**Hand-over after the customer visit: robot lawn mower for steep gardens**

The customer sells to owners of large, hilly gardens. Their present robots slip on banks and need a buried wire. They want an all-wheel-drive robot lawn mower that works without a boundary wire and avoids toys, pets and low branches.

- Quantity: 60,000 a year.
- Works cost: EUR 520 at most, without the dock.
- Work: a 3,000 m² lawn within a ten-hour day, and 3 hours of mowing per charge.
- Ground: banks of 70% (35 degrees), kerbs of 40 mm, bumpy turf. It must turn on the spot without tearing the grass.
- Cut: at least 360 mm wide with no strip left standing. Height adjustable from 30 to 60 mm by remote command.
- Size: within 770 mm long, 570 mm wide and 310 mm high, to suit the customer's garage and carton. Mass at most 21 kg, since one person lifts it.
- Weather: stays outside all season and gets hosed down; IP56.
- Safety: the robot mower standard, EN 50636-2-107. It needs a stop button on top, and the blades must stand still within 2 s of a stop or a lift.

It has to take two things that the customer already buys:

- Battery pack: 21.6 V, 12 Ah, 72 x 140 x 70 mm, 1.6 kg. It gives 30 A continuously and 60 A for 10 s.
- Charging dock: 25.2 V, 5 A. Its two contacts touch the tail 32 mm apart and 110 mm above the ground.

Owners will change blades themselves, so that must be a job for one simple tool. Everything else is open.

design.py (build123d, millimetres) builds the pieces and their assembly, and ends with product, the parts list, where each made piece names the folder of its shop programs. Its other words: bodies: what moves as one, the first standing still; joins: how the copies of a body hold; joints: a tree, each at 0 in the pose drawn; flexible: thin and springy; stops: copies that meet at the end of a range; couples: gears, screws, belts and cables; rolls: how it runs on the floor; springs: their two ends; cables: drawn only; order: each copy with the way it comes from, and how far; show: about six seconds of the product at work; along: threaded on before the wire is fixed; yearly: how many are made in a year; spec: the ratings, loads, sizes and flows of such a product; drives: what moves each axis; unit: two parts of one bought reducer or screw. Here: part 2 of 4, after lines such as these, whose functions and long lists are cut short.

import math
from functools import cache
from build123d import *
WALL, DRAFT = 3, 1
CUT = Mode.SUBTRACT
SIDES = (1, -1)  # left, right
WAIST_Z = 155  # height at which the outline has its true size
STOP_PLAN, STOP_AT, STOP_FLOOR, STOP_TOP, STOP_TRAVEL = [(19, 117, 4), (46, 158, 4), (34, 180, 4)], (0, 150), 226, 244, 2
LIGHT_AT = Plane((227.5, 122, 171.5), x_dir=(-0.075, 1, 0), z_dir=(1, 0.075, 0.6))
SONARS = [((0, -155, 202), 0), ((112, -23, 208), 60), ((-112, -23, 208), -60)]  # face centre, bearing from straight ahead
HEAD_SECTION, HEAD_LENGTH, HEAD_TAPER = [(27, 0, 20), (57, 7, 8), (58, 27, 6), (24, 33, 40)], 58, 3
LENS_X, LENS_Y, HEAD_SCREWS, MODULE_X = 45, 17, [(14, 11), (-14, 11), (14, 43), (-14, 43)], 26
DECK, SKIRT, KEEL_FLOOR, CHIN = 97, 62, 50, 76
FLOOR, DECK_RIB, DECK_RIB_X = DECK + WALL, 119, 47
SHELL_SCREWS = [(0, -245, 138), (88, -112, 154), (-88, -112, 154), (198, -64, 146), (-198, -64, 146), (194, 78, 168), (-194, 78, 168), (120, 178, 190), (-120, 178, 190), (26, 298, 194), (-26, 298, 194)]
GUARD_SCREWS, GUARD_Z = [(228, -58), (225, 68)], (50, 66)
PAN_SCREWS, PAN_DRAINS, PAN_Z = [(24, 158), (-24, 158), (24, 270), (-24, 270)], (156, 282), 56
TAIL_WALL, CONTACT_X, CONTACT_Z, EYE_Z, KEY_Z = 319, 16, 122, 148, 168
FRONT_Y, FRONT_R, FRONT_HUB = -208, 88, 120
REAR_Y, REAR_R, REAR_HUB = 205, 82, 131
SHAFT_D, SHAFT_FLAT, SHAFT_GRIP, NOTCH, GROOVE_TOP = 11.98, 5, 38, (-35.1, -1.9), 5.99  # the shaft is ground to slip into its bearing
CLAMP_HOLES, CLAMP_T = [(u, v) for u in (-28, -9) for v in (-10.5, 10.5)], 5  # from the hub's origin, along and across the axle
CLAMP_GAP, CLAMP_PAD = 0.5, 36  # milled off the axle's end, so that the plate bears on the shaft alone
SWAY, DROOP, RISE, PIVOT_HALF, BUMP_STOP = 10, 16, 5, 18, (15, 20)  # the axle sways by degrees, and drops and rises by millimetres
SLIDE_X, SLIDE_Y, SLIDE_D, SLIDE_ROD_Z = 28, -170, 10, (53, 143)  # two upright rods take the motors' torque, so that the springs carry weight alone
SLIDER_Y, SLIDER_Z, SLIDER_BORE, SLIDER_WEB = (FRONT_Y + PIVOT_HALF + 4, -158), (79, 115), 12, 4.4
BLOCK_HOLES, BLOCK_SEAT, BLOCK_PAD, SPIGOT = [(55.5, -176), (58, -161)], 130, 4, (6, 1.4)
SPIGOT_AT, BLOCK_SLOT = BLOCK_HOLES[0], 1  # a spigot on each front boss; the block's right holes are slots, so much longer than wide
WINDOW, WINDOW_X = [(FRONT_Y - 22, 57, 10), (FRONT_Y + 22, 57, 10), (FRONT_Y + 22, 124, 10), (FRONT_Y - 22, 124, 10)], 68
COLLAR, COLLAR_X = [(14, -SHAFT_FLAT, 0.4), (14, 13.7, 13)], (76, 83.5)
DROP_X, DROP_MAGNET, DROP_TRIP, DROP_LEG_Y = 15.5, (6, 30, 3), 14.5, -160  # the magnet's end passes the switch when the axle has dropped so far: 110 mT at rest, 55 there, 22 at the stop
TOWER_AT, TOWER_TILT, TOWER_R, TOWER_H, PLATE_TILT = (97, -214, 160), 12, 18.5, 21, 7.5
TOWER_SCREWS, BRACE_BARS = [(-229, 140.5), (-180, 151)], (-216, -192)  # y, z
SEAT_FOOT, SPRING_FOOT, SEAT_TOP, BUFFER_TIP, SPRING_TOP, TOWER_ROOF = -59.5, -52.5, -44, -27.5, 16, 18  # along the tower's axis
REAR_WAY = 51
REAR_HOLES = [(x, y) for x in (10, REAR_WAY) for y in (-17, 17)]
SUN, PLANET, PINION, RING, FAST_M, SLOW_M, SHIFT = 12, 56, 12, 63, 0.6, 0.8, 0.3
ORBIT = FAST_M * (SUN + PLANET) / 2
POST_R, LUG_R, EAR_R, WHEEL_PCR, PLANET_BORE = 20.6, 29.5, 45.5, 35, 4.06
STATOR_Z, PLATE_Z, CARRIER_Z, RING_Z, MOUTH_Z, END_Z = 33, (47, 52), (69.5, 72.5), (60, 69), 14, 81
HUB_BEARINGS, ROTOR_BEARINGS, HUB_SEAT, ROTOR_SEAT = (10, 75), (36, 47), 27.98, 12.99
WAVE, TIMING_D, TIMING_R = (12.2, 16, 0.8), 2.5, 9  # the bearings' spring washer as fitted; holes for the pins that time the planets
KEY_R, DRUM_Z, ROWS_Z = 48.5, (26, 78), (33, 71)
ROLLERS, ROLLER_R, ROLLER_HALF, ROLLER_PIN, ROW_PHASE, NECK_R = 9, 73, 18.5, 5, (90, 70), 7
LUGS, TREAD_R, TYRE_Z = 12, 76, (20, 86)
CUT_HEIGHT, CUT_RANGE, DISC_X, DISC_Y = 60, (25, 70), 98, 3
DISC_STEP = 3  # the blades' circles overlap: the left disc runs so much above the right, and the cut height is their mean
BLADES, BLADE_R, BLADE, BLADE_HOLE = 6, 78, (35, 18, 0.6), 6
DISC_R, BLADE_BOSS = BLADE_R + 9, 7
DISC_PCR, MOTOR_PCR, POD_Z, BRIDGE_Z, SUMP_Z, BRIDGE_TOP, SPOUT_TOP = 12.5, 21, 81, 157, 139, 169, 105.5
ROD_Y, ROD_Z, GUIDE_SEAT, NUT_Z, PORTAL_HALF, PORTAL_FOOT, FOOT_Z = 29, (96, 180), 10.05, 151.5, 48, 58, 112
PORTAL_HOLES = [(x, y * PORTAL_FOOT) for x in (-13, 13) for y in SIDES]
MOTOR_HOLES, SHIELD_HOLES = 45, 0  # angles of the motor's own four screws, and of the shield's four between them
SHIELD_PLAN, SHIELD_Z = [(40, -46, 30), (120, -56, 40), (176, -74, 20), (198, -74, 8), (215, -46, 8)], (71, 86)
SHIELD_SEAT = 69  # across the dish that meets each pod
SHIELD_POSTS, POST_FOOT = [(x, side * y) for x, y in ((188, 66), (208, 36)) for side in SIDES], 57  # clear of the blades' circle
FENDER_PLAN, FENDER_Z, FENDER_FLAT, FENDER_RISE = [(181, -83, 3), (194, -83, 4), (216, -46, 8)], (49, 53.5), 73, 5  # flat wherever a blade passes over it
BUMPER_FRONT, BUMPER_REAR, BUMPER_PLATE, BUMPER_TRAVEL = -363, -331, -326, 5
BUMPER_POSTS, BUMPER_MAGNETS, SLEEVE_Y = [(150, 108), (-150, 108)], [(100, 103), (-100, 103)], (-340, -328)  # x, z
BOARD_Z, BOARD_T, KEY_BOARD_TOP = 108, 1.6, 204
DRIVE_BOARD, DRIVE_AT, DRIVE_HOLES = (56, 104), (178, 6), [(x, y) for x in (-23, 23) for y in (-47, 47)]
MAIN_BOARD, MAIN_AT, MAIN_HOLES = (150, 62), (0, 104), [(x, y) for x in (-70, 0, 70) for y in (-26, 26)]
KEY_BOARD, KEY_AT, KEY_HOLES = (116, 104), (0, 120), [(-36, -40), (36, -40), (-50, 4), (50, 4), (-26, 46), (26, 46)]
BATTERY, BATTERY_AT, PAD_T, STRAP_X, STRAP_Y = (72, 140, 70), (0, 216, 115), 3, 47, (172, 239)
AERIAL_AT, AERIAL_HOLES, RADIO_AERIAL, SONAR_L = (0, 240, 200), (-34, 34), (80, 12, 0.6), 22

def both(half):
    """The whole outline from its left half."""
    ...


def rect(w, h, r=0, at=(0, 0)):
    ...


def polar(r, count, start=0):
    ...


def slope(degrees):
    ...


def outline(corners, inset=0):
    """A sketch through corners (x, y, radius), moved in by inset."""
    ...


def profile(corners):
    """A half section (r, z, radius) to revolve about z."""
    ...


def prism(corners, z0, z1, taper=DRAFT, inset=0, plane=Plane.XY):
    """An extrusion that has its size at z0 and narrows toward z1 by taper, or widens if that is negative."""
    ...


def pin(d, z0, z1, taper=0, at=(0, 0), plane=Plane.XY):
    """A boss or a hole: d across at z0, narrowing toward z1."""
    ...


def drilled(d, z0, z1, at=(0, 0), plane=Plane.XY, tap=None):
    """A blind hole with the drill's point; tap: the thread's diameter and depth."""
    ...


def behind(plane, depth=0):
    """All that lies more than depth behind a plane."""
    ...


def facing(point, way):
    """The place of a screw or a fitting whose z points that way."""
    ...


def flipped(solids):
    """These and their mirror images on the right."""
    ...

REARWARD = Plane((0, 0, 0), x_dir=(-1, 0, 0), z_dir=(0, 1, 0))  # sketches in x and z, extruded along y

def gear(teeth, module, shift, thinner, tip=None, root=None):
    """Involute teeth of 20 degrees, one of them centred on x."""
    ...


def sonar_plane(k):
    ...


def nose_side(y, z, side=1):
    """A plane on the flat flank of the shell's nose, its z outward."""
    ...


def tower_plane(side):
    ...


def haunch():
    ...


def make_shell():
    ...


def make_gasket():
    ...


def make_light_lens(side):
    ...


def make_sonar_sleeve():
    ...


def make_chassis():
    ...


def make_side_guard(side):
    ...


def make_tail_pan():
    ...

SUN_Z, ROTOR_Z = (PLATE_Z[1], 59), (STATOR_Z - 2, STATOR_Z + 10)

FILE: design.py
def make_rotor_shaft():
    with BuildPart() as shaft:
        extrude(Pos(0, 0, SUN_Z[0]) * gear(SUN, FAST_M, SHIFT, 0.04), SUN_Z[1] - SUN_Z[0], dir=(0, 0, 1))
        revolve(profile([(0, ROTOR_Z[0]), (2.7, ROTOR_Z[0]), (3, ROTOR_Z[0] + 0.6), (3, SUN_Z[0]), (0, SUN_Z[0])]), Axis.Z)
    return shaft.part


def make_rotor_hub():
    low, high = ROTOR_Z
    with BuildPart() as hub:
        revolve(profile([(2.98, low), (12.98, low), (12.98, high), (10.5, high), (10.5, low + 4), (5, low + 4), (4, ROTOR_BEARINGS[0]), (2.98, ROTOR_BEARINGS[0])]), Axis.Z)
    return hub.part


PLANET_Z = (PLATE_Z[1] + 0.3, 58, CARRIER_Z[0] - 0.3)


def planet_teeth():
    return Rot(0, 0, 180 / PLANET) * gear(PLANET, FAST_M, -SHIFT, 0.06), gear(PINION, SLOW_M, SHIFT, 0.06)


def make_planet():
    """The timing hole points at the sun: pins through the carrier hold all three planets so until it is screwed down."""
    with BuildPart() as planet:
        for teeth, low, high in zip(planet_teeth(), PLANET_Z, PLANET_Z[1:]):
            extrude(Pos(0, 0, low) * teeth, high - low, dir=(0, 0, 1))
        add([pin(PLANET_BORE, 50, 72), pin(TIMING_D, 50, 72, 0, (-TIMING_R, 0))], mode=CUT)
    return planet.part


def ring_gaps():
    return gear(RING, SLOW_M, SHIFT, -0.08, SLOW_M * (RING / 2 + 1.25 + SHIFT), 24.75)


def ring_ear():
    return [(28, -5), (37.8, -5, 3), (37.8, 5, 3), (28, 5)]


def make_ring_gear():
    with BuildPart() as ring:
        add(pin(61.94, *RING_Z))
        with PolarLocations(0, 3, 30):
            add(prism(ring_ear(), RING_Z[1] - 4, RING_Z[1], 0))
        with PolarLocations(WHEEL_PCR - 0.8, 3, 30):
            add(pin(3.3, *RING_Z), mode=CUT)
        extrude(Pos(0, 0, RING_Z[0]) * ring_gaps(), RING_Z[1] - RING_Z[0], dir=(0, 0, 1), mode=CUT)
        add(pin(52, RING_Z[0], RING_Z[0] + 1, 60), mode=CUT)  # lead-in on the teeth
    return ring.part


def hub_shell_casting():
    seat = HUB_BEARINGS[1]
    with BuildPart() as shell:
        revolve(profile([(39.6, MOUTH_Z), (42.1, MOUTH_Z), (41.3, END_Z, 2), (17.5, END_Z, 1), (17, 86.5, 1.5), (0, 86.5), (0, 84), (11.5, 84), (11.6, seat + 7.6), (13.3, seat + 7.6), (13.7, seat), (16.8, seat), (17, 77.5), (38.3, 77.5, 1.5)]), Axis.Z)
        with PolarLocations(EAR_R - 1, 6, 30):
            add(prism(rect(10, 8, 3), MOUTH_Z, MOUTH_Z + 6, 2))
        with PolarLocations(WHEEL_PCR, 6):
            add(prism([(-4.4, -3.8, 3), (4.6, -3.8), (4.6, 3.8), (-4.4, 3.8, 3)], 78, 62, 2, -0.5))
        with PolarLocations(WHEEL_PCR, 3, 30):
            add(prism([(-4.4, -3.2, 2.5), (4.6, -3.2), (4.6, 3.2), (-4.4, 3.2, 2.5)], 78, RING_Z[1], 2, -0.3))
    return shell.part


def make_hub_shell():
    seat = HUB_BEARINGS[1]
    with BuildPart() as shell:
        add(hub_shell_casting())
        revolve(profile([(0, MOUTH_Z), (40.3, MOUTH_Z), (39.9, MOUTH_Z + 1), (39.9, MOUTH_Z + 6), (31, MOUTH_Z + 6), (31, RING_Z[1]), (14.4, RING_Z[1]), (14.4, seat), (HUB_SEAT / 2, seat + 0.4), (HUB_SEAT / 2, seat + 8), (0, seat + 8)]), Axis.Z, mode=CUT)
        add([pin(3, MOUTH_Z, MOUTH_Z + 6, 0, at) for at in polar(EAR_R, 6, 30)], mode=CUT)
        add([drilled(3.3, END_Z, END_Z - 12, at, tap=(4, 9)) for at in polar(WHEEL_PCR, 6)], mode=CUT)
        add([drilled(2.5, RING_Z[1], RING_Z[1] + 9, at, tap=(3, 7.5)) for at in polar(WHEEL_PCR - 0.8, 3, 30)], mode=CUT)
    return shell.part


def hub_cover_casting():
    with BuildPart() as cover:
        revolve(profile([(8.6, 1), (16, 1, 1.5), (17, 10.5, 1), (32.5, 10.5), (33, 8), (35, 8), (35.5, 10), (41.9, 10), (42.1, MOUTH_Z), (40.4, MOUTH_Z), (40.2, MOUTH_Z + 5.5), (36.4, MOUTH_Z + 5.5), (36, 13.5, 1), (17.3, 13.5, 1), (17, 18), (13.7, 18), (13.3, 10.4), (10.7, 10.4), (10.3, 2.4), (8.7, 2.4)]), Axis.Z)
        with PolarLocations(EAR_R - 1, 6, 30):
            add(prism(rect(10, 8, 3), MOUTH_Z, 10, 2))
        with PolarLocations(0, 12, 15):
            add(prism([(15, 2.5), (18, 2.5), (33.5, 8.5), (33.5, 11), (15, 11)], -2, 2, 0, plane=Plane.XZ) & prism(rect(30, 2.6, 0, (25, 0)), 11, 2, 3))
    return cover.part


def make_hub_cover():
    with BuildPart() as cover:
        add(hub_cover_casting())
        revolve(profile([(0, 2), (11, 2), (11, 9.6), (11.4, 10), (HUB_SEAT / 2, 10), (HUB_SEAT / 2, 17.6), (14.4, 18), (0, 18)]), Axis.Z, mode=CUT)
        revolve(profile([(41, MOUTH_Z), (39.87, MOUTH_Z), (39.87, 15.4), (38.3, 15.4), (38.3, 18), (39.87, 18), (39.87, 19), (39.4, MOUTH_Z + 5.5), (41, MOUTH_Z + 5.5)]), Axis.Z, mode=CUT)  # pilot and O-ring groove
        add([pin(3.4, 9, MOUTH_Z, 0, at) for at in polar(EAR_R, 6, 30)], mode=CUT)
    return cover.part


# ---------------------------------------------------------------- wheels


def make_wheel_rim():
    low, high = DRUM_Z
    with BuildPart() as rim:
        dish = [(0, 90), (25.5, 90, 1.5), (27, END_Z + 3), (40, END_Z + 3), (43, END_Z + 1.5), (46, END_Z + 1.5), (55.6, 87), (55.6, 88.5), (58, 88.5), (57.8, 85.5), (56.7, 84.6), (56.5, high), (53, high), (52.9, 82.3), (45.6, 78.8)]
        revolve(profile([*dish, (45.1, low), (42.8, low), (42.3, 79.5), (40.5, END_Z), (24.6, END_Z), (23.2, 87.2), (0, 87.2)]), Axis.Z)
        with PolarLocations(KEY_R, 6):  # keys that drive the tyre or the roller carriers
            add(pin(8.4, low, 82.4, -0.55))
            add([pin(4, low + 24, high + 0.5, 0.55), pin(5.4, low, low + 24, 0.55)], mode=CUT)
        with PolarLocations(WHEEL_PCR, 6):
            add(pin(4.4, END_Z, END_Z + 4), mode=CUT)
    return rim.part


def make_rub_ring():
    with BuildPart() as ring:
        revolve(profile([(55.65, 88.5), (58, 88.5), (57.8, 90.5, 0.6), (55.9, 90.5, 0.6)]), Axis.Z)
    return ring.part


def make_clamp_ring(outer):
    with BuildPart() as ring:
        revolve(profile([(43, DRUM_Z[0]), (outer, DRUM_Z[0]), (outer - 0.2, DRUM_Z[0] - 3.5, 1), (43.2, DRUM_Z[0] - 3.5)]), Axis.Z)
        with PolarLocations(KEY_R, 6):
            add(pin(5.3, DRUM_Z[0] - 4, DRUM_Z[0]), mode=CUT)
    return ring.part


CARRIER_REACH = (ROLLER_R + NECK_R) / math.cos(math.pi / ROLLERS)


def make_roller_carrier():
    """Half of a row: a ring with spokes, whose necks hold the pins. Rollers lie at 0, 40, 80 degrees."""
    pitch, reach = 360 / ROLLERS, ROLLER_R * slope(180 / ROLLERS)
    along = Plane((ROLLER_R, 0, 0), x_dir=(1, 0, 0), z_dir=(0, 1, 0))
    neck = along.location * Solid.revolve(profile([(0, ROLLER_HALF + 0.8), (NECK_R, ROLLER_HALF + 1.1), (NECK_R, reach + 4), (0, reach + 4)]), 360, Axis.Z)
    neck = (neck & behind(Plane.XZ.rotated((0, 0, 180 + pitch / 2)))) - behind(Plane.XY) - pin(ROLLER_PIN + 0.2, 0, 25.4, plane=along)
    neck = neck.rotate(Axis.Z, -pitch / 2)
    spoke = neck.fuse(neck.mirror(Plane.XZ), prism(rect(18, 4.4, 0, (64, 0)), 0, NECK_R - 1, 2))
    with BuildPart() as carrier:
        revolve(profile([(46, 0), (56.7, 0), (56.5, NECK_R), (54, NECK_R), (53.9, 3), (46.1, 3)]), Axis.Z)
        with PolarLocations(KEY_R, 2 * ROLLERS, pitch / 4):  # notches for the rim's keys
            add(prism([(-4, -4.8), (4.8, -4.8, 4.6), (4.8, 4.8, 4.6), (-4, 4.8)], 0, 3, 0), mode=CUT)
        with PolarLocations(0, ROLLERS, pitch / 2):
            add(spoke)
    return carrier.part


def make_row_spacer():
    high = ROWS_Z[1] - ROWS_Z[0] - 2 * NECK_R
    with BuildPart() as spacer:
        revolve(profile([(53.3, 0), (56.7, 0), (56.3, high), (53.7, high)]), Axis.Z)
        with PolarLocations(0, 6):
            add([prism(rect(8.5, 2.2, 0, (50.2, way * 6)), 0, high, 0.7) for way in SIDES])
    return spacer.part


def roller_core_section():
    return [(7.2, 0), (7, ROLLER_HALF), (6.9, ROLLER_HALF + 0.4)]


def make_roller_core():
    half = roller_core_section()
    with BuildPart() as core:
        revolve(profile([*half, (3.9, half[-1][1]), (3.7, 6), (2.47, 5), (2.47, -5), (3.7, -6), (3.9, -half[-1][1]), *((r, -z) for r, z in half[:0:-1])]), Axis.Z)
    return core.part


def make_roller():
    """A ribbed barrel whose crown lies on the wheel's circle."""
    crown = lambda z: math.sqrt(FRONT_R**2 - z**2) - ROLLER_R
    half = [point for z in (2.5, 7.5, 12.5) for point in ((crown(z - 1), z - 1), (crown(z) - 1.6, z - 0.5), (crown(z) - 1.6, z + 0.5), (crown(z + 1), z + 1))]
    half += [(crown(16.5), 16.5), (crown(17) - 2, ROLLER_HALF - 0.2), (7, ROLLER_HALF)]
    with BuildPart() as roller:
        revolve(profile([*half, (7.2, 0), *((r, -z) for r, z in half[::-1])]), Axis.Z)
        web = both([(14, 12), (14, crown(14) - 0.5), (7, crown(7) - 0.3), (0, crown(0) - 0.3)])
        with PolarLocations(0, 4):  # webs across the grooves
            add(prism([(r, z) for z, r in web], -0.8, 0.8, 0, plane=Plane.XZ))
    return roller.part


def make_tyre():
    low, high = TYRE_Z
    middle = (low + high) / 2
    with BuildPart() as tyre:
        revolve(profile([(45.7, DRUM_Z[0]), (68.5, DRUM_Z[0]), (69, low), (TREAD_R - 1, low, 5), (TREAD_R, middle - 8), (TREAD_R, middle + 8), (TREAD_R - 1, high, 8), (59, high), (58, DRUM_Z[1]), (45.7, DRUM_Z[1])]), Axis.Z)
        for way, edge, start in ((1, high, 270), (-1, low, 279)):  # bars from each shoulder, thin ribs between them
            bar = [(70, edge - way), (79, edge - way, 2), (REAR_R, edge - 7 * way, 3), (REAR_R, middle + 2 * way, 2), (74, middle - 6 * way), (70, middle - 6 * way)]
            with PolarLocations(0, LUGS, start):
                add(prism(bar, -7, 7, 0, plane=Plane.XZ) & prism([(69, -6.7), (REAR_R + 1, -1), (REAR_R + 1, 1), (69, 6.7)], low, high, 0))
            with PolarLocations(0, LUGS, start + 6):
                add([Solid.revolve(profile([(73, z - 0.9), (77, z - 0.7), (77, z + 0.7), (73, z + 0.9)]), 18, Axis.Z) for z in (edge - way * (7 + 3.6 * k) for k in range(4))])
        for start in (9, 15, 21):  # notches in the outer shoulder
            with PolarLocations(70, LUGS, start):
                add(prism(rect(10, 2.4), high - 1.7, high + 1, -8), mode=CUT)
        with PolarLocations(KEY_R, 6):
            add(pin(9.4, DRUM_Z[0], DRUM_Z[1]), mode=CUT)
        with PolarLocations(62.5, 18, 10):  # pockets that let it give
            add(prism([(-5, -7.2, 2), (5.5, -9, 2), (5.5, 9, 2), (-5, 7.2, 2)], DRUM_Z[0], DRUM_Z[1] - 3, 0.5), mode=CUT)
    return tyre.part


# ---------------------------------------------------------------- axles and suspension


def beam(r, x0, x1):
    """A length of axle: round on top, flat below, with draft."""
    return prism(both([(r + 0.4, -SHAFT_FLAT), (r, r, r - 0.6)]), x0, x1, 0, plane=Plane.YZ)


def band(r, x0, x1):
    return beam(r, x0 - 1, x1 + 1) & prism(rect(x1 - x0, 40, 0, ((x0 + x1) / 2, 0)), -SHAFT_FLAT, 20, 2)


def axle_end(hub):
    """The ribbed seat that clamps a wheel's shaft."""
    ribs = [band(15, hub - 7, hub - 1), band(14.5, hub - 37.5, hub - 34.5), prism(rect(34, 3, 0, (hub - 20.5, 0)), 8, 14.4, 3)]
    return ribs + [pin(9.4, -SHAFT_FLAT, 9, 2, (hub + u, v)) for u, v in CLAMP_HOLES]


def shaft_groove(hub):
    return beam(5.3, hub - SHAFT_GRIP + 0.5, hub + 1) & prism(rect(40, 20, 0, (hub - SHAFT_GRIP + 20.5, 0)), -SHAFT_FLAT, 10, 3)


def axle_channel(hub, x0, x1):
    """The cable's channel, the cast groove for the shaft with its relief, and leads for the clamp screws, all open below."""
    relief = prism(both([(5.5, -SHAFT_FLAT), (5, 9.5, 4.6)]), hub - 33, hub - 7, 0, plane=Plane.YZ) & prism(rect(22, 20, 0, (hub - 20, 0)), -SHAFT_FLAT, 10, 3)
    leads = [pin(3, -SHAFT_FLAT, 3, 2, (hub + u, v)) for u, v in CLAMP_HOLES]
    return [beam(3.2, x0, hub - 30) & prism(rect(hub - 30 - x0, 20, 0, ((x0 + hub - 30) / 2, 0)), -SHAFT_FLAT, 10, 3), band(8.5, x0, x1), shaft_groove(hub), relief, *leads]


def axle_machining(hub):
    groove = prism(both([(6.01, -SHAFT_FLAT), (6.01, GROOVE_TOP, 6)]), hub - SHAFT_GRIP - 0.5, hub, 0, plane=Plane.YZ)
    nose = Pos(hub - SHAFT_GRIP - 0.5) * Solid.revolve(profile([(0, -SHAFT_FLAT), (6, -SHAFT_FLAT), (6, GROOVE_TOP, 5.9), (0, GROOVE_TOP)]), 360, Axis.Z)
    pad = prism(rect(CLAMP_PAD + 4, 50, 0, (hub + 2 - CLAMP_PAD / 2, 0)), -SHAFT_FLAT - 1, CLAMP_GAP - SHAFT_FLAT, 0)
    return [groove, nose, pad, *(drilled(3.3, -SHAFT_FLAT, 5.5, (hub + u, v), tap=(4, 8.5)) for u, v in CLAMP_HOLES)]


def seat_plane():
    """Where the left spring seat stands, from the axle's centre."""
    return Plane(Pos(0, -FRONT_Y, -FRONT_R) * tower_plane(1).offset(SEAT_FOOT).location)


def front_axle_casting():
    spot = seat_plane()
    with BuildPart() as axle:
        add(band(12.5, 1 - FRONT_HUB, FRONT_HUB - 1))
        collar = prism(both([COLLAR[0][:2], COLLAR[1]]), COLLAR_X[0] - 1, COLLAR_X[1] + 1, 0, plane=Plane.YZ) & prism(rect(COLLAR_X[1] - COLLAR_X[0], 31, 0, (sum(COLLAR_X) / 2, 0)), -SHAFT_FLAT, 17, 1.5)
        add(flipped([*axle_end(FRONT_HUB), collar, pin(13.4, -SHAFT_FLAT, 16, 2, (spot.origin.X, spot.origin.Y)) & behind(spot)]))
        pivot = prism(both([(7, -11, 2), (11.4, -SHAFT_FLAT), (11, 11.8, 10.4)]), -20, 20, 0, plane=REARWARD)
        add([pivot & prism(rect(30, 2 * PIVOT_HALF + 1.6), -SHAFT_FLAT, z, 1.5) for z in (13, -12)])
        add(flipped([*axle_channel(FRONT_HUB, 11.6, COLLAR_X[0] + 2), pin(13.4, 0, 5, -14, plane=spot)]), mode=CUT)
        add([pin(13.4, way * 20, 0, 1.5, plane=REARWARD) for way in SIDES], mode=CUT)
    return axle.part


def make_front_axle():
    with BuildPart() as axle:
        add(front_axle_casting())
        add(flipped([*axle_machining(FRONT_HUB), drilled(3.3, 0, -9, plane=seat_plane(), tap=(4, 7))]), mode=CUT)
        add([pin(14, -20, 20, plane=REARWARD), *(pin(32, way * PIVOT_HALF, way * 21, plane=REARWARD) for way in SIDES)], mode=CUT)
    return axle.part


def rear_axle_casting():
    """One beam carries both wheels' bending past the deck."""
    high = DECK - REAR_R
    with BuildPart() as axle:
        add(band(12.5, 1 - REAR_HUB, REAR_HUB - 1))
        add(flipped([*axle_end(REAR_HUB), band(16, 80, 84), band(17.5, REAR_HUB - 6.5, REAR_HUB - 1.2)]))
        add(flipped([prism(rect(12, 46, 5.5, (x, 0)), -SHAFT_FLAT, high, 2) for x in sorted({x for x, y in REAR_HOLES})] + [pin(19, -SHAFT_FLAT, high, 2, (REAR_WAY, 0))]))
        add(flipped(axle_channel(REAR_HUB, 3.5, REAR_HUB - 44)), mode=CUT)
        add(flipped([pin(5.3, high, -SHAFT_FLAT, -1.5, at) for at in REAR_HOLES] + [rear_cable_way()]), mode=CUT)
    return axle.part


def rear_cable_way():
    return pin(8.6, 4, DECK - REAR_R + 1, -2, (REAR_WAY, 0))


def make_rear_axle():
    with BuildPart() as axle:
        add(rear_axle_casting())
        add(flipped(axle_machining(REAR_HUB)), mode=CUT)
    return axle.part


def make_cable_seal():
    """Fills the axle's groove behind a wheel's shaft, and the shaft's bore round the cable."""
    section = lambda r, z: (Pos(0, 0, z) * outline(both([(r, -SHAFT_FLAT), (r, r, r - 0.3)]))).outer_wire()
    with BuildPart() as seal:
        add([Solid.make_loft([section(6.4, -SHAFT_GRIP), section(5.3, -SHAFT_GRIP - 4)], True), pin(6.9, -SHAFT_GRIP, 7 - SHAFT_GRIP, 1)])
        add(pin(4.8, -SHAFT_GRIP - 4, 7 - SHAFT_GRIP), mode=CUT)
    return seal.part


CLAMP_PLAN = rect(33, 35, 4, (-18.5, 0))


def make_clamp_plate():
    with BuildPart() as plate:
        extrude(outline(CLAMP_PLAN), CLAMP_T)
        add([pin(4.5, 0, CLAMP_T, 0, at) for at in CLAMP_HOLES], mode=CUT)
    return plate.part


JOURNAL_END = 2 * PIVOT_HALF + 5  # from the slider's face to the circlip
ROCKER = [(0, -26), (5.4, -26), (6.02, -24.5), (6.02, 0), (9, 0), (9, 3), (5.98, 3), (5.98, JOURNAL_END + 0.1), (5.75, JOURNAL_END + 0.1), (5.75, JOURNAL_END + 1.2), (5.98, JOURNAL_END + 1.2), (5.98, JOURNAL_END + 3), (5.3, JOURNAL_END + 4), (0, JOURNAL_END + 4)]


def make_rotating_shaft():
    with BuildPart() as shaft:
        revolve(profile(ROCKER), Axis.Z)
    return shaft.part


def slider_cores():
    """The cored bore for the rotating shaft: from the front, and from the rear."""
    return [pin(SLIDER_BORE - 0.6, y, sum(SLIDER_Y) / 2, 1.5, (0, FRONT_R), REARWARD) for y in SLIDER_Y]


def axle_slider_casting():
    front, rear = SLIDER_Y
    with BuildPart() as slider:
        add(prism(both([(9.8, FRONT_R - 10, 9.3), (10.2, FRONT_R), (9.8, FRONT_R + 10, 9.3)]), front, rear, 0, plane=REARWARD))
        for end in SLIDER_Z:
            add(flipped([pin(19, FRONT_R, end, 1, (SLIDE_X, SLIDE_Y))]) + [prism(rect(2 * SLIDE_X, SLIDER_WEB, 0, (0, SLIDE_Y)), FRONT_R, end)])
        add(prism(both([(9, front + 0.5), (SLIDE_X + 2, SLIDE_Y - 8), (SLIDE_X + 2, SLIDE_Y)]), FRONT_R, FRONT_R - 4, 3))  # takes a blow on one wheel to the rods
        add(prism(rect(3, 7, 0, (SLIDE_X + 8, SLIDE_Y)), FRONT_R, FRONT_R + 3))  # pad for the gate
        add(slider_cores() + flipped([pin(9.8, FRONT_R, end, -1.8, (SLIDE_X, SLIDE_Y)) for end in SLIDER_Z]), mode=CUT)
    return slider.part


def make_axle_slider():
    with BuildPart() as slider:
        add(axle_slider_casting())
        add([pin(SLIDER_BORE, *SLIDER_Y, 0, (0, FRONT_R), REARWARD), *flipped([pin(SLIDER_BORE, *SLIDER_Z, 0, (SLIDE_X, SLIDE_Y))])], mode=CUT)
    return slider.part


BLOCK_PLAN = both([(60.5, -182, 4), (64, -154.5, 4)])

def make_pressure_block():
    """Holds the rods' upper ends, and on a leg the switch that senses a lift."""
    rods, screws = [(side * SLIDE_X, SLIDE_Y) for side in SIDES], [(side * x, y) for side in SIDES for x, y in BLOCK_HOLES]
    with BuildPart() as block:
        add(prism(BLOCK_PLAN, BLOCK_SEAT, BLOCK_SEAT + WALL))
        add([pin(16.5, BLOCK_SEAT, SLIDE_ROD_Z[1] + 2.5, 1, at) for at in rods] + [pin(8.6, BLOCK_SEAT, BLOCK_SEAT + BLOCK_PAD, 2, at) for at in screws])
        add([prism(plan, BLOCK_SEAT, BLOCK_SEAT + 10) for plan in (rect(100, 2.6, 0, (0, SLIDE_Y)), *(rect(2.6, 23, 0, at) for at in rods))])
        add([prism(plan, BLOCK_SEAT, SLIDER_Z[1] - DROP_TRIP - 8, 0.5) for plan in (rect(8.6, 3, 0, (DROP_X, DROP_LEG_Y + 1.5)), rect(2.4, 4.6, 0, (DROP_X, DROP_LEG_Y + 2.5)))])
        add([pin(SLIDE_D + 0.05, SLIDE_ROD_Z[1], BLOCK_SEAT, -0.55, at) for at in rods], mode=CUT)
        for (x, y), d, deep in [(SPIGOT_AT, SPIGOT[0] + 0.15, SPIGOT[1] + 0.2), *((at, 4.5, BLOCK_PAD) for at in BLOCK_HOLES)]:
            with BuildSketch(Plane.XY.offset(BLOCK_SEAT)):  # the left spigot locates the block, and the right one clocks it
                with Locations((x, y)):
                    Circle(d / 2)
                with Locations((-x, y)):
                    SlotOverall(d + BLOCK_SLOT, d)
            extrude(amount=deep, mode=CUT)
    return block.part


BOOT_MOUTH, BOOT_T = [(y - FRONT_Y, z - FRONT_R, r) for y, z, r in WINDOW], 1
BOOT_CUFFS, BOOT_FOLDS = (WINDOW_X - 5, COLLAR_X[1] - 1.5), (80, 60)  # its two ends; its crest and its trough
BOOT_NECK = both([(0, -12, 30), (COLLAR[0][0] + 1.4, -7, 3), (COLLAR[1][0] + 1.4, COLLAR[1][1] + 1.4, COLLAR[1][2] + 1.4)])  # bellied under the collar's flat, so that the tie presses there too


def make_axle_boot():
    """Three nested cones: out from the chassis's spout, back into it, and out again to the axle's collar."""
    neck, (crest, trough), (start, end) = [both(COLLAR)[-1], *both(COLLAR)[:-1]], BOOT_FOLDS, BOOT_CUFFS
    between = lambda share: [[a + (b - a) * share for a, b in zip(*pair)] for pair in zip(BOOT_MOUTH, neck)]
    cone = lambda inset, *rings: Solid.make_loft([(Plane.YZ.location * Pos(0, 0, x) * outline(between(share), inset - grow)).outer_wire() for share, grow, x in rings], True)
    with BuildPart() as boot:
        add(cone(0, (0, 3.9, start), (0, 3.9, WINDOW_X + 1.5), (0.15, 3.6, crest)))
        add(cone(0, (0, 2.4, start), (0, 2.4, WINDOW_X + 1), (0.15, 3.6 - BOOT_T, crest - BOOT_T)), mode=CUT)
        add(cone(0, (0.6, 2, trough), (0.35, 2.6, crest)))
        add(cone(BOOT_T, (0.6, 2, trough + BOOT_T), (0.35, 2.6, crest)), mode=CUT)
        add([cone(0, (0.85, 1.1, trough), (1, 1.1, COLLAR_X[0])), cone(0, (1, 1.1, COLLAR_X[0]), (1, 1.1, end)), prism(BOOT_NECK, end - 5, end, 0, plane=Plane.YZ)])
        add([cone(BOOT_T, (0.85, 1.1, trough), (1, 1.1, COLLAR_X[0])), cone(0, (1, 0.1, COLLAR_X[0]), (1, -0.4, COLLAR_X[0] + 1), (1, -0.4, end))], mode=CUT)
    return boot.part


def tower_local(plane):
    return Plane(tower_plane(1).location.inverse() * plane.location)


TOWER_PLATE = Plane.XY.rotated((PLATE_TILT, 0, 0))


def tower_casting():
    flank = tower_local(nose_side(*TOWER_SCREWS[0]))
    corners = [(-48, -43, 0), (18, -14, 17), (20.6, 12, 17), (-30, 62, 0)]
    with BuildPart() as tower:
        add((prism(corners, 10, -16, 2, -0.35) & behind(TOWER_PLATE)) - behind(TOWER_PLATE, 7))
        add(prism([(-34, -29, 1), (-8, -18, 1), (-3, 22, 1), (-22, 42, 1)], 0, -2.5, 12, plane=TOWER_PLATE), mode=CUT)
        add(prism([(-32, -20, 2), (-24, -15, 2), (-20, 22, 2), (-24, 30, 2)], 0, -8, 12, -0.4, TOWER_PLATE), mode=CUT)
        add(pin(2 * TOWER_R + 0.6, 3, -15, 2) & behind(TOWER_PLATE, 1))
        revolve(profile([(0, -6), (TOWER_R + 0.35, -6), (TOWER_R - 0.5, TOWER_H, 3), (0, TOWER_H)]), Axis.Z)
        add(prism([(-13, 20), (13, 20), (13, 24), (3, 35, 2), (-13, 35, 2)], -8, 8, 0, plane=Plane.YZ) & prism(rect(13, 25, 3), 20, 36, 5))
        for y, z in TOWER_SCREWS:  # lugs against the nose
            spot = tower_local(nose_side(y, z)).origin
            add(prism(rect(10, 13, 0, (spot.X, spot.Y)), 5, spot.Z - 6, 2, -0.5).rotate(Axis(spot, (0, 0, 1)), -9.7) & behind(TOWER_PLATE, 1))
        add(behind(flank), mode=CUT)
        pocket = prism([(-12, 17), (12, 17), (12, 21), (1.5, 32), (-12, 32)], -5, 5, 0, plane=Plane.YZ) & prism(rect(8, 16.6, 3.9), TOWER_ROOF, 33, 3)  # holds the buffer
        add([pin(31, -16, TOWER_ROOF, 1.5), pocket], mode=CUT)
    return tower.part


TOWER_LUG, TOWER_SEAL = 4.8, 8.2


def make_tower(side):
    with BuildPart() as tower:
        add(tower_casting())
        for y, z in TOWER_SCREWS:
            add(tower_local(nose_side(y, z)).location * Solid.revolve(profile([(0, -1), (2.25, -1), (2.25, TOWER_LUG - 2.25), (5.5, TOWER_LUG + 1), (0, TOWER_LUG + 1)]), 360, Axis.Z), mode=CUT)
        if side < 0:
            mirror(about=Plane.YZ, mode=Mode.REPLACE)
    return tower.part


def brace_plane():
    (y0, z0), (y1, z1) = TOWER_SCREWS
    return Plane((0, y0, z0), x_dir=(1, 0, 0), z_dir=(0, z0 - z1, y1 - y0))


def bump_stop_seat():
    """Height of the brace's boss, whose buffer meets the axle at the end of its rise."""
    return FRONT_R + 12.5 + RISE + BUMP_STOP[1]


def tower_brace_casting():
    (y0, _), (y1, _) = TOWER_SCREWS
    flanks = [nose_side(y, z).offset(-WALL) for y, z in TOWER_SCREWS]
    along = [Plane((at.origin.X, at.origin.Y, 0), x_dir=(at.z_dir.X, at.z_dir.Y, 0), z_dir=(0, 0, 1)) for at in flanks]
    with BuildPart() as brace:
        add([prism(rect(140, 6.8, 0, (0, y)), 130, 165) for y in BRACE_BARS] + [prism(rect(6, 24, 0, (0, sum(BRACE_BARS) / 2)), 130, 165)])
        add(flipped([prism(rect(8, y1 - y0 + 18, 0, (0, (y1 - y0) / 2)), 130, 165, plane=along[0]), *(prism(rect(32, 8.6, 3), 130, 165, plane=at) for at in along)]))  # cheeks, and bosses in which the screws end blind
        add(prism(both([(75, y0 - 6), (75, y1 + 7)]), 125, 170, 1.5) & behind(brace_plane(), -5), mode=Mode.INTERSECT)
        add([behind(brace_plane(), 5), *flipped([behind(Plane(flanks[0].origin, z_dir=-flanks[0].z_dir))])], mode=CUT)
        add((pin(10.5, 138, 155, 2, (0, FRONT_Y)) & behind(brace_plane(), -5)) - behind(brace_plane(), 5))  # boss of the bump stop
        add(pin(11, 142, bump_stop_seat(), 2, (0, FRONT_Y)) & behind(brace_plane(), 5))
        add(pin(3.1, bump_stop_seat(), bump_stop_seat() + 9, 2, (0, FRONT_Y)), mode=CUT)
    return brace.part


def make_tower_brace():
    with BuildPart() as brace:
        add(tower_brace_casting())
        flanks = [nose_side(y, z, side).offset(-WALL) for side in SIDES for y, z in TOWER_SCREWS]
        add([drilled(3.3, 0, -12.5, plane=at, tap=(4, 11)) for at in flanks] + [drilled(3.3, bump_stop_seat(), bump_stop_seat() + 13, (0, FRONT_Y), tap=(4, 11))], mode=CUT)
        add([pin(TOWER_SEAL + 1, 0.5, -2.2, 45, plane=at) for at in flanks], mode=CUT)  # seats of the O-rings
    return brace.part


def make_spring_seat():
    flange, top = SPRING_FOOT - SEAT_FOOT, SEAT_TOP - SEAT_FOOT
    with BuildPart() as seat:
        revolve(profile([(2.2, 0), (6.3, 0), (6.5, flange - 3), (12.5, flange - 3), (12.4, flange), (8.6, flange), (8, top), (4.6, top), (4.2, 3), (2.2, 3)]), Axis.Z)
    return seat.part


def make_buffer():
    with BuildPart() as buffer:
        revolve(profile([(0, TOWER_ROOF), (12.5, TOWER_ROOF), (12.4, SPRING_TOP), (8.8, SPRING_TOP), (7.5, SPRING_TOP - 10), (6.5, BUFFER_TIP, 2), (0, BUFFER_TIP)]), Axis.Z)  # the spring holds its flange
        add(prism(rect(8.4, 17, 3.9), TOWER_ROOF, TOWER_ROOF + 5, 3))
    return buffer.part


COILS = {"Axle spring": (22, 1.8, SPRING_TOP - SPRING_FOOT), "Bumper spring": (11.5, 0.8, SLEEVE_Y[0] - BUMPER_FRONT - 2.5), "Stop spring": (20, 1.3, STOP_TOP - 2.5 - STOP_FLOOR)}  # outside, wire, fitted length


def make_spring(name):
    outer, wire, length = COILS[name]
    return make_ring(outer - 2 * wire, outer, length)


# ---------------------------------------------------------------- cutters and lift


BLADE_PLAN = rect(*BLADE[:2], 0.5, (BLADE_HOLE, 0))


def make_blade():
    length, width, thick = BLADE
    with BuildPart() as blade:
        extrude(outline(BLADE_PLAN), thick)
        add([prism([(way * width / 2, 0), (way * (width / 2 - thick / slope(15)), thick), (way * width / 2, thick)], -20, 30, 0, plane=Plane.YZ) for way in SIDES], mode=CUT)
        add([pin(6.2, 0, thick, 0, (x, 0)) for x in (0, 2 * BLADE_HOLE)], mode=CUT)
    return blade.part


DISC_Z, HUB_Z = CUT_HEIGHT + 0.8, (69, 74, 79)
PODS = [Pos(side * DISC_X, 0, side * DISC_STEP / 2) for side in SIDES]  # the step is moulded into the carrier, so both cutters have the same parts


def make_disc():
    with BuildPart() as disc:
        revolve(profile([(6.5, 66), (24, 66), (56, DISC_Z + 1), (DISC_R, DISC_Z + 1), (DISC_R - 0.2, 67), (DISC_R - 2.2, 67), (DISC_R - 2.4, DISC_Z + 4), (56.3, DISC_Z + 4), (24.3, HUB_Z[0]), (20, HUB_Z[0]), (19.8, 71), (17.8, 71), (17.7, HUB_Z[0]), (6.6, HUB_Z[0])]), Axis.Z)
        with PolarLocations(BLADE_R, BLADES):
            add([pin(11, DISC_Z + 1, DISC_Z + BLADE_BOSS, 2), pin(11, DISC_Z + 1, DISC_Z, 10)])
            add(pin(5, DISC_Z, DISC_Z + BLADE_BOSS), mode=CUT)
        with PolarLocations(DISC_PCR, 3, 30):
            add(pin(4.4, 65, 70), mode=CUT)
    return disc.part


def d_shaft(d, z0, z1):
    return pin(d, z0, z1) & prism(rect(12, 12, 0, (d / 2 - 7, 0)), z0, z1, 0)


def disc_hub_compact():
    with BuildPart() as hub:
        add([pin(35, *HUB_Z[:2]), pin(15, *HUB_Z[1:])])
        add(d_shaft(8.06, 65, 80), mode=CUT)
    return hub.part


def make_disc_hub():
    with BuildPart() as hub:
        add(disc_hub_compact())
        with PolarLocations(DISC_PCR, 3, 30):
            add(pin(4, *HUB_Z[:2]), mode=CUT)
    return hub.part


def carrier_body(inset):
    plan = both([(30, -44, 20), (60, -38, 40), (DISC_X + 38, -38, 37), (DISC_X + 38, 38, 37), (60, 38, 40), (30, 44, 20)])
    pods = [pin(67 - 2 * inset, BRIDGE_TOP, POD_Z + pod.position.Z + inset, 0.7, (pod.position.X, 0)) for pod in PODS]
    return prism(plan, BRIDGE_TOP, BRIDGE_Z + inset, DRAFT, inset).fuse(*pods, prism(rect(48, 86, 6), BRIDGE_TOP, SUMP_Z + inset, DRAFT, inset))


def cutter_carrier_moulding():
    with BuildPart() as carrier:
        add(carrier_body(0))
        guides = [pin(15.5, BRIDGE_TOP, SUMP_Z, -0.5, (0, side * ROD_Y)) for side in SIDES]
        ribs = [prism(rect(160, 2.2, 0, (0, y)), BRIDGE_TOP, SUMP_Z, -0.5) - [pin(64, 130, 170, 0, (side * DISC_X, 0)) for side in SIDES] for y in (-22, 22)]
        nut_seat = [pin(15, NUT_Z, SUMP_Z, -1), *(pin(6.5, NUT_Z, SUMP_Z, -1, (x, 0)) for x in (-8, 8))]
        add(carrier_body(WALL) - guides - ribs - nut_seat, mode=CUT)
        add([pin(9.6, z, (SUMP_Z + BRIDGE_TOP) / 2, 0.55, (0, side * ROD_Y)) for side in SIDES for z in (SUMP_Z, BRIDGE_TOP)], mode=CUT)
        add([pin(d, NUT_Z, SUMP_Z, 0.55, (x, 0)) for d, x in ((10.6, 0), (2.4, -8), (2.4, 8))], mode=CUT)
        add(motor_holes(22.2, 4.4, POD_Z, POD_Z + WALL), mode=CUT)
        add(copies(pin(53.6, POD_Z + WALL, POD_Z + WALL - 1.15, 3) - pin(49.4, POD_Z + WALL, POD_Z, -3), PODS), mode=CUT)  # O-ring grooves round the motors' screws
    return carrier.part


def make_cutter_carrier():
    with BuildPart() as carrier:
        add(cutter_carrier_moulding())
        add([pin(GUIDE_SEAT, SUMP_Z, BRIDGE_TOP, 0, (0, side * ROD_Y)) for side in SIDES], mode=CUT)  # reamed for the guide bushes
    return carrier.part


def motor_holes(centre, own, z0, z1):
    """Round each motor's shaft, its own screws and the shield's."""
    holes = [pin(centre, z0, z1), *(pin(d, z0, z1, 0, at) for d, start in ((own, MOTOR_HOLES), (4.4, SHIELD_HOLES)) for at in polar(MOTOR_PCR, 4, start))]
    return [pod * hole for pod in PODS for hole in holes]


def fore_and_aft(front):
    """An outline from its front half."""
    return [*front, *((x, -y, r) for x, y, r in reversed(front))]


def make_shield():
    plan, under = both(fore_and_aft(SHIELD_PLAN)), POD_Z - WALL
    ribs = [rect(440, 2.4, 0, (0, side * 38.5)) for side in SIDES] + [rect(2.4, 160, 0, (side * x, 0)) for side in SIDES for x in (50, 140, SHIELD_POSTS[0][0])]
    with BuildPart() as shield:
        for face, end in zip((under, POD_Z), SHIELD_Z):  # rim and ribs above and below, which keep the guards off the blades
            add(prism(plan, under, end))
            add(prism(plan, face, end, -DRAFT, 2.6) - [prism(rib, under, end, 0.7) for rib in ribs], mode=CUT)
        for pod, (face, back) in zip(PODS, ((POD_Z, under), (under, POD_Z))):  # dished up to the left pod, and down under the right
            x, _, step = pod.position
            add(pin(SHIELD_SEAT + 2.5, face, face + step, 45, (x, 0)))
            add(pin(SHIELD_SEAT, back, back + step, 45, (x, 0)), mode=CUT)
        add(flipped([pin(9, under, z, 1, at) for at in SHIELD_POSTS for z in (POST_FOOT, SHIELD_Z[1])]))
        add(motor_holes(18, 8.6, under, POD_Z) + flipped([hole for at in SHIELD_POSTS for hole in (pin(3.2, POST_FOOT, POST_FOOT + 15, 0.55, at), pin(4.2, SHIELD_Z[1], POST_FOOT + 17.5, 1, at))]), mode=CUT)
    return shield.part


def fender_side(low, high):
    """The guard from the side, between two heights of its flat middle."""
    tip = -FENDER_PLAN[0][1] + 1
    return prism(both([(FENDER_FLAT, low), (tip, low + FENDER_RISE), (tip, high + FENDER_RISE), (FENDER_FLAT, high)]), 100, 280, 0, plane=Plane.YZ)


def make_blade_guard():
    """Slotted bars under the disc's outer edge, turned up only beyond the blades, with a wall outside them."""
    (low, top), edge = FENDER_Z, FENDER_PLAN[-1][0]
    with BuildPart() as guard:
        add(prism(fore_and_aft(FENDER_PLAN), low, top + FENDER_RISE + 1) & fender_side(low, top))
        add([prism(rect(WALL + 0.2, 56, 0, (edge - WALL / 2 - 0.1, 0)), low, top + 9), *(pin(13, top - 1, POST_FOOT, 3, at) for at in SHIELD_POSTS)])
        slots = [rect(5, 30, 2.4, (190, y)) for y in (-38, 0, 38)] + [rect(5, 50, 2.4, (200, 0))]
        add([prism(slot, low, top, -DRAFT) for slot in slots], mode=CUT)
        add([hole for at in SHIELD_POSTS for hole in (pin(8.4, low, POST_FOOT - WALL, 2, at), pin(4.4, top, POST_FOOT, 0, at))], mode=CUT)  # the screws' heads lie sunk
    return guard.part


FOLDS, CUFF, TIE_W = 8, 4, 3.6
FOLD_ROOM = BRIDGE_Z - CUFF - SPOUT_TOP  # 12.5 of it is left at the lowest cut, for flanks of 1
BELLOWS = [(38.3, FLOOR + 0.5), (38.3, SPOUT_TOP), *((46.3, z, 0.4) if k % 2 else (38, z, 1.4) for k in range(1, FOLDS) for z in [SPOUT_TOP + k * FOLD_ROOM / FOLDS]), (32.8, SPOUT_TOP + FOLD_ROOM), (32.8, BRIDGE_Z)]


def make_cutter_boot():
    (foot_r, foot), (neck_r, top) = BELLOWS[0], BELLOWS[-1]
    inside = [(10, foot - 5), (foot_r, foot - 5), *BELLOWS[1:-1], (neck_r, top + 5), (10, top + 5)]
    with BuildPart() as boot:
        revolve(Plane.XZ * outline(inside, -BOOT_T), Axis.Z)
        add([pin(2 * (r + 2), z, z + CUFF) for r, z in ((foot_r, foot), (neck_r, top - CUFF))])
        revolve(profile([(0, foot - 7), (foot_r + 3, foot - 7), (foot_r + 3, foot), *BELLOWS, (neck_r + 3, top), (neck_r + 3, top + 7), (0, top + 7)]), Axis.Z, mode=CUT)
    return boot.part


ROD = [(0, 0), (3.4, 0), (3.98, 1), (3.98, ROD_Z[1] - ROD_Z[0] - 0.4), (3.58, ROD_Z[1] - ROD_Z[0]), (0, ROD_Z[1] - ROD_Z[0])]


def make_guide_rod():
    with BuildPart() as rod:
        revolve(profile(ROD), Axis.Z)
        add(drilled(3.3, ROD[-1][1], ROD[-1][1] - 12, tap=(4, 9)), mode=CUT)
    return rod.part


def hat(half, foot, high, t):
    """The section of a strip bent to a hat: inside half width, half length over the feet, inside height."""
    side = [(foot, 0), (half, 0, 2 * t), (half, high, t)]
    back = [(half + t, high + t, 2 * t), (half + t, t, t), (foot, t)]
    return [*side, *((-p[0], *p[1:]) for p in side[::-1]), *((-p[0], *p[1:]) for p in back[::-1]), *back]


PORTAL, PORTAL_W = (PORTAL_HALF, PORTAL_FOOT + 7, ROD_Z[1] - FOOT_Z, 2), 44
PORTAL_TOP_HOLES = [(22.1, (0, 0)), *((3.4, (x, y)) for x in (-15.5, 15.5) for y in (-15.5, 15.5)), *((4.2, (0, side * ROD_Y)) for side in SIDES)]
STRAP, STRAP_W = (BATTERY[0] / 2 + 2, STRAP_X + 5.5, BATTERY_AT[2] + BATTERY[2] - FOOT_Z, 1.2), 20


def make_lift_portal():
    with BuildPart() as portal:
        extrude(Plane.YZ * outline(hat(*PORTAL)), PORTAL_W / 2, both=True)
        add([pin(d, -1, 80, 0, at) for d, at in PORTAL_TOP_HOLES + [(4.4, at) for at in PORTAL_HOLES]], mode=CUT)
    return portal.part


def make_battery_strap():
    with BuildPart() as strap:
        extrude(Plane.XZ * outline(hat(*STRAP)), STRAP_W / 2, both=True)
        add([pin(4.4, -1, 5, 0, (side * STRAP_X, 0)) for side in SIDES], mode=CUT)
    return strap.part


CONTACT = (10, 22, 12, 1)  # width, face, tab, thickness


def make_contact():
    width, face, tab, t = CONTACT
    with BuildPart() as contact:
        extrude(Plane.YZ * outline([(face, 0), (0, 0, 2 * t), (0, tab), (t, tab), (t, t, t), (face, t)]), width / 2, both=True)
        add(pin(2.5, -1, 2, 0, (0, tab - 3.5), REARWARD), mode=CUT)
    return contact.part


def make_board(size, holes, cutouts=()):
    with BuildPart() as board:
        extrude(outline(rect(*size)), BOARD_T)
        add([pin(3.2, 0, BOARD_T, 0, at) for at in holes] + [pin(d, 0, BOARD_T, 0, at) for d, at in cutouts], mode=CUT)
    return board.part


# ---------------------------------------------------------------- bought parts


def make_ring(inner, outer, length, z=0):
    with BuildPart() as part:
        revolve(profile([(inner / 2, z), (outer / 2, z), (outer / 2, z + length), (inner / 2, z + length)]), Axis.Z)
    return part.part


def make_block(w, d, h, r=0):
    with BuildPart() as part:
        extrude(outline(rect(w, d, r)), h)
    return part.part


def make_screw(kind, d, length):  # machine screws come with a thread-locking patch
    with BuildPart() as screw:
        r = d / 2
        head = {
            "ISO4762": [(0.75 * d + 0.5, 0), (0.75 * d + 0.5, d, 0.3), (0, d)],
            "ISO7380": [(0.95 * d, 0), (0.95 * d, 0.1 * d), (0.6 * d, 0.55 * d, 0.6 * d), (0, 0.55 * d)],
            "ISO10642": [(r, -0.62 * d), (1.12 * d, 0), (0, 0)],
            "TAPPING": [(0.95 * d, 0), (0.95 * d, 0.83 * d, 0.4 * d), (0, 0.83 * d)],
        }[kind]
        tip = [(0.1 * d, -length), (r, 0.8 * d - length)] if kind == "TAPPING" else [(0.38 * d, -length), (r, 0.12 * d - length)]
        revolve(profile([(0, -length), *tip, *[(r, 0)] * (kind != "ISO10642"), *head]), Axis.Z)
        with BuildSketch(Plane.XY.offset(head[-1][1])):
            RegularPolygon(0.38 * d, 6)
        extrude(amount=-0.42 * d, mode=CUT)
    return screw.part


def make_blade_screw():
    with BuildPart() as screw:
        add(Pos(0, 0, 1) * make_screw("ISO7380", 4, 8))
        add([pin(6, 0, 1), pin(9, 1, 1.6)])
    return screw.part


def make_bush(bore, outer, length, flange):
    with BuildPart() as bush:
        revolve(profile([(bore / 2 + 0.02, 1), (flange / 2, 1), (flange / 2, 0), (outer / 2, 0), (outer / 2, 1 - length), (bore / 2 + 0.02, 1 - length)]), Axis.Z)
    return bush.part


def make_pin(d, length):
    with BuildPart() as part:
        Cylinder(d / 2, length, align=(Align.CENTER, Align.CENTER, Align.MIN))
    return part.part


def make_circlip():
    with BuildPart() as clip:
        add([make_ring(11.5, 15, 1), *(pin(3.6, 0, 1, 0, (8, y)) for y in (-2.9, 2.9))])
        add([prism(rect(8, 2.2, 0, (8, 0)), 0, 1, 0), *(pin(1.7, 0, 1, 0, (8, y)) for y in (-2.9, 2.9))], mode=CUT)
    return clip.part


def make_o_ring(bore, cord):
    with BuildPart() as ring:
        Torus((bore + cord) / 2, cord / 2)
    return ring.part


def make_shaft_seal():
    with BuildPart() as seal:
        revolve(profile([(7, 0), (11, 0), (11, 7), (9.6, 7), (9.6, 1.6), (7.8, 1.6), (7.8, 6), (6, 5), (6, 4.4), (7, 2)]), Axis.Z)
    return seal.part


def make_stator_stack():
    with BuildPart() as stack:
        add(make_ring(35, 50, 8))
        add([pin(4, 0, 8, 0, at) for at in polar(21, 18, 10)], mode=CUT)
    return stack.part


def make_stator_windings():
    with BuildPart() as windings:
        add([make_ring(37.6, 46.8, 4, z) for z in (-4, 8)] + [pin(4, 0, 8, 0, at) for at in polar(21, 18, 10)])
        with PolarLocations(21, 18):
            add([prism(rect(7, 0.8), z0, z1, 0) for z0, z1 in ((-4, -1), (9, 12))], mode=CUT)
    return windings.part


def make_cutter_motor():
    with BuildPart() as motor:
        revolve(profile([(4.05, -2), (11, -2), (11, 0), (28.5, 0, 1), (28.5, 62, 2), (0, 62), (0, 20.5), (4.05, 20.5)]), Axis.Z)
        add([pin(4, 0, 8, 0, at) for at in polar(MOTOR_PCR, 8)], mode=CUT)
    return motor.part


def make_cutter_shaft():
    with BuildPart() as shaft:
        add([d_shaft(8, HUB_Z[0] + 0.2, HUB_Z[2]), pin(8, HUB_Z[2], POD_Z + 23)])
        add(pin(4, HUB_Z[0], HUB_Z[0] + 11), mode=CUT)
    return shaft.part


def make_lift_motor():
    with BuildPart() as motor:
        add([prism(rect(42.3, 42.3, 5), 0, 34, 0), pin(22, -2, 0)])
        add([pin(8.1, -2, 10), *(pin(3, 0, 4.5, 0, at) for d, at in PORTAL_TOP_HOLES[1:5])], mode=CUT)
    return motor.part


def make_lift_nut():
    with BuildPart() as nut:
        revolve(profile([(4, 3.5), (11, 3.5), (11, 0), (5.1, 0), (5.1, -11.5), (4, -11.5)]), Axis.Z)
        add([pin(3.5, 0, 4, 0, at) for at in polar(8, 4)], mode=CUT)
    return nut.part


def make_stereo_module():
    with BuildPart() as module:
        add(prism(rect(102, 16, 2, (0, LENS_Y)), -18, -16.4, 0))
        add(prism(rect(38, 15, 2, (0, LENS_Y + 1.5)), -18, 2.5 - HEAD_LENGTH, 0))  # its processor, whose pad lies on the housing's finned wall
        add([pin(14, -17, 2.4, 0, (side * LENS_X, LENS_Y)) for side in SIDES] + [prism(rect(23.6, 9.6, 4, (0, LENS_Y)), -17, 2.8, 0)])
        add([pin(3.2, -19, -16, 0, (side * MODULE_X, LENS_Y)) for side in SIDES] + [pin(9, 2.4, 1, 40, (side * LENS_X, LENS_Y)) for side in SIDES], mode=CUT)
    return module.part


def make_aerial():
    with BuildPart() as aerial:
        add([prism(rect(44, 80, 4), -BOARD_T, 0, 0), prism(rect(40, 40, 3), 0, 8, 0)])
        add([pin(3.2, -2, 0, 0, (0, y)) for y in AERIAL_HOLES], mode=CUT)
    return aerial.part


def make_plug(d, length, head, high, bore=0):
    """A round fitting with a rim, for a hole in a wall."""
    with BuildPart() as plug:
        revolve(profile([(bore / 2, high), (head / 2, high, 0.4), (head / 2, 0), (d / 2, 0), (d / 2, -length), (bore / 2, -length)]), Axis.Z)
    return plug.part


def make_connector(male):
    face = [(3.9, -2.5), (2.3, -2.5), (2.3, -8), (1.7, -9), (0, -9)] if male else [(3.9, -3.5), (3.1, -3.5), (2.5, -2.5), (2.5, 4), (0, 4)]
    with BuildPart() as half:
        revolve(profile([(0, 7), (5.5, 7, 0.6), (5.5, 0), (3.9, 0), *face]), Axis.Z)
    return half.part


def make_bump_stop():
    with BuildPart() as stop:
        add([pin(BUMP_STOP[0], 0, -BUMP_STOP[1]), pin(4, 0, 10)])
    return stop.part


def make_key():
    with BuildPart() as key:
        add([pin(16, 0, 3, 2), prism(rect(14, 3, 1), 3, 5.5, 2), pin(4.06, 0, -12)])
    return key.part


def make_vent():
    with BuildPart() as vent:
        revolve(profile([(0, 5), (8.5, 5, 0.4), (8.5, 0), (5.95, 0), (5.95, -WALL), (6.4, -WALL), (5.6, -7), (4.8, -7), (4.8, 3), (0, 3)]), Axis.Z)
    return vent.part


def make_cutter_boot_tie(r, z):
    with BuildPart() as tie:
        add([make_ring(2 * r + 3.9, 2 * r + 6.1, TIE_W, z), prism(rect(5, 4, 0.6, (0, r + 4.5)), z, z + TIE_W, 0)])
    return tie.part


def make_axle_boot_tie(seat, grow, x):
    with BuildPart() as tie:
        add([prism(seat, x, x + TIE_W, 0, -grow - 1.1, Plane.YZ), prism(rect(5, 4, 0.6, (0, seat[2][1] + grow + 2.6)), x, x + TIE_W, 0, plane=Plane.YZ)])
        add(prism(seat, x, x + TIE_W, 0, 0.05 - grow, Plane.YZ), mode=CUT)
    return tie.part


def make_slide_rod():
    r, length = SLIDE_D / 2 - 0.005, SLIDE_ROD_Z[1] - SLIDE_ROD_Z[0]
    with BuildPart() as rod:
        revolve(profile([(0, 0), (r - 0.5, 0), (r, 0.5), (r, length - 0.5), (r - 0.5, length), (0, length)]), Axis.Z)
    return rod.part


def make_stop_switch():
    with BuildPart() as switch:
        add(prism(rect(12, 12, 1), 0, 6, 0))
        add(pin(6.1, 1.2, 6), mode=CUT)
    return switch.part


# ---------------------------------------------------------------- places

FLIP = Rot(180, 0, 0)
HUBS = [Plane((side * x, y, r), x_dir=(0, side, 0), z_dir=(side, 0, 0)).location for x, y, r in ((FRONT_HUB, FRONT_Y, FRONT_R), (REAR_HUB, REAR_Y, REAR_R)) for side in SIDES]
WHEELS = ["front left", "front right", "rear left", "rear right"]
ROWS = [Pos(0, 0, z) * Rot(0, 0, phase) for z, phase in zip(ROWS_Z, ROW_PHASE)]
ROLLER_PLACES = [hub * row * Rot(0, 0, k * 360 / ROLLERS) * Pos(ROLLER_R) * Rot(90, 0, 0) for hub in HUBS[:2] for row in ROWS for k in range(ROLLERS)]
PLANET_PLACES = [hub * Rot(0, 0, 120 * k) * Pos(ORBIT) for hub in HUBS for k in range(3)]
TURNS = [Rot(0, 0, 0), Rot(0, 0, 180)]  # left, right
CLAMPS = [Pos(*hub.position) * turn * Pos(0, 0, -SHAFT_FLAT - CLAMP_T) for hub, turn in zip(HUBS, TURNS * 2)]
AXLE_AT = Pos(0, FRONT_Y, FRONT_R)
ROCKER_AT = Plane((0, SLIDER_Y[0], FRONT_R), x_dir=(1, 0, 0), z_dir=(0, -1, 0)).location
DROP_MAGNET_AT = Plane((DROP_X, SLIDE_Y + SLIDER_WEB / 2, FRONT_R), x_dir=(-1, 0, 0), z_dir=(0, 1, slope(DRAFT))).location * Pos(0, SLIDER_Z[1] - FRONT_R - DROP_MAGNET[1] / 2)
DROP_SWITCH_AT = Plane((DROP_X, DROP_LEG_Y, BLOCK_SEAT), x_dir=(0, slope(0.5), -1), z_dir=(0, -1, -slope(0.5))).location * Pos(BLOCK_SEAT - SLIDER_Z[1] + DROP_TRIP)
RADIO_AT = haunch().location * Pos(95, 24, -WALL) * FLIP
TOWERS = [tower_plane(side).location for side in SIDES]
LIFT_AT = Pos(0, DISC_Y)
DISCS, SPOUTS = [LIFT_AT * pod for pod in PODS], [Pos(side * DISC_X, DISC_Y) for side in SIDES]
BLADE_PLACES = [disc * Rot(0, 0, k * 360 / BLADES) * Pos(BLADE_R, 0, CUT_HEIGHT) for disc in DISCS for k in range(BLADES)]
LIGHTS = [Plane((side * LIGHT_AT.origin.X, LIGHT_AT.origin.Y, LIGHT_AT.origin.Z), x_dir=(LIGHT_AT.x_dir.X, side * LIGHT_AT.x_dir.Y, 0), z_dir=(side * LIGHT_AT.z_dir.X, LIGHT_AT.z_dir.Y, LIGHT_AT.z_dir.Z)).location for side in SIDES]
DRIVE_BOARDS = [Pos(side * DRIVE_AT[0], DRIVE_AT[1], BOARD_Z) * turn for side, turn in zip(SIDES, TURNS)]
MAIN_PLACE, KEY_PLACE = Pos(*MAIN_AT, BOARD_Z), Pos(*KEY_AT, KEY_BOARD_TOP - BOARD_T)


def on_hubs(z, spots=((0, 0),), turn=Rot(), hubs=HUBS):
    return [hub * Pos(x, y, z) * turn for hub in hubs for x, y in spots]


def on_tail(x, z):
    """A place on the tail's rear wall, its z outward."""
    return Plane((x, TAIL_WALL + (z - WAIST_Z) * slope(DRAFT), z), x_dir=(-1, 0, 0), z_dir=(0, 1, -slope(DRAFT))).location


def on_bumper(spots, y, way):
    return [facing((x, y, z), (0, way, 0)) for x, z in spots]


def copies(piece, places):
    return [place * piece for place in places]


if __name__ == "__main__":
    m3x10, m4x10, tap_3x10 = make_screw("ISO4762", 3, 10), make_screw("ISO7380", 4, 10), make_screw("TAPPING", 2.9, 9.5)
    tap_4x13, tap_4x16, magnet, hall = make_screw("TAPPING", 3.9, 13), make_screw("TAPPING", 3.9, 16), make_pin(6, 3), make_block(14, 8, 3, 1)
    assembly = Compound(children=[
        Pos() * make_chassis(),  # Chassis-1
        Pos() * make_shell(),  # Shell-1
        Pos() * make_gasket(),  # Gasket-1
        *copies(make_ring(4.1, 7.2, 1), [Pos(x, y, z - WALL) * FLIP for x, y, z in SHELL_SCREWS]),  # Screw seal
        *copies(tap_4x16, [Pos(x, y, z - WALL - 1) * FLIP for x, y, z in SHELL_SCREWS]),  # Shell screw
        Pos() * make_side_guard(1),  # Left side guard-1
        Pos() * make_side_guard(-1),  # Right side guard-1
        *copies(tap_4x16, [Pos(side * x, y, SKIRT - 3.5) * FLIP for side in SIDES for x, y in GUARD_SCREWS]),  # Side guard screw
        Pos() * make_tail_pan(),  # Tail pan-1
        *copies(tap_4x13, [Pos(x, y, DECK - WALL) * FLIP for x, y in PAN_SCREWS]),  # Pan screw
        Pos() * make_light_lens(1),  # Left light lens-1
        Pos() * make_light_lens(-1),  # Right light lens-1
        *copies(make_block(30, 8, 2.5), [light * Pos(0, 3, -WALL - 2.5) for light in LIGHTS]),  # Side lamp
        *copies(make_sonar_sleeve(), [sonar_plane(k).location for k in range(len(SONARS))]),  # Sonar sleeve
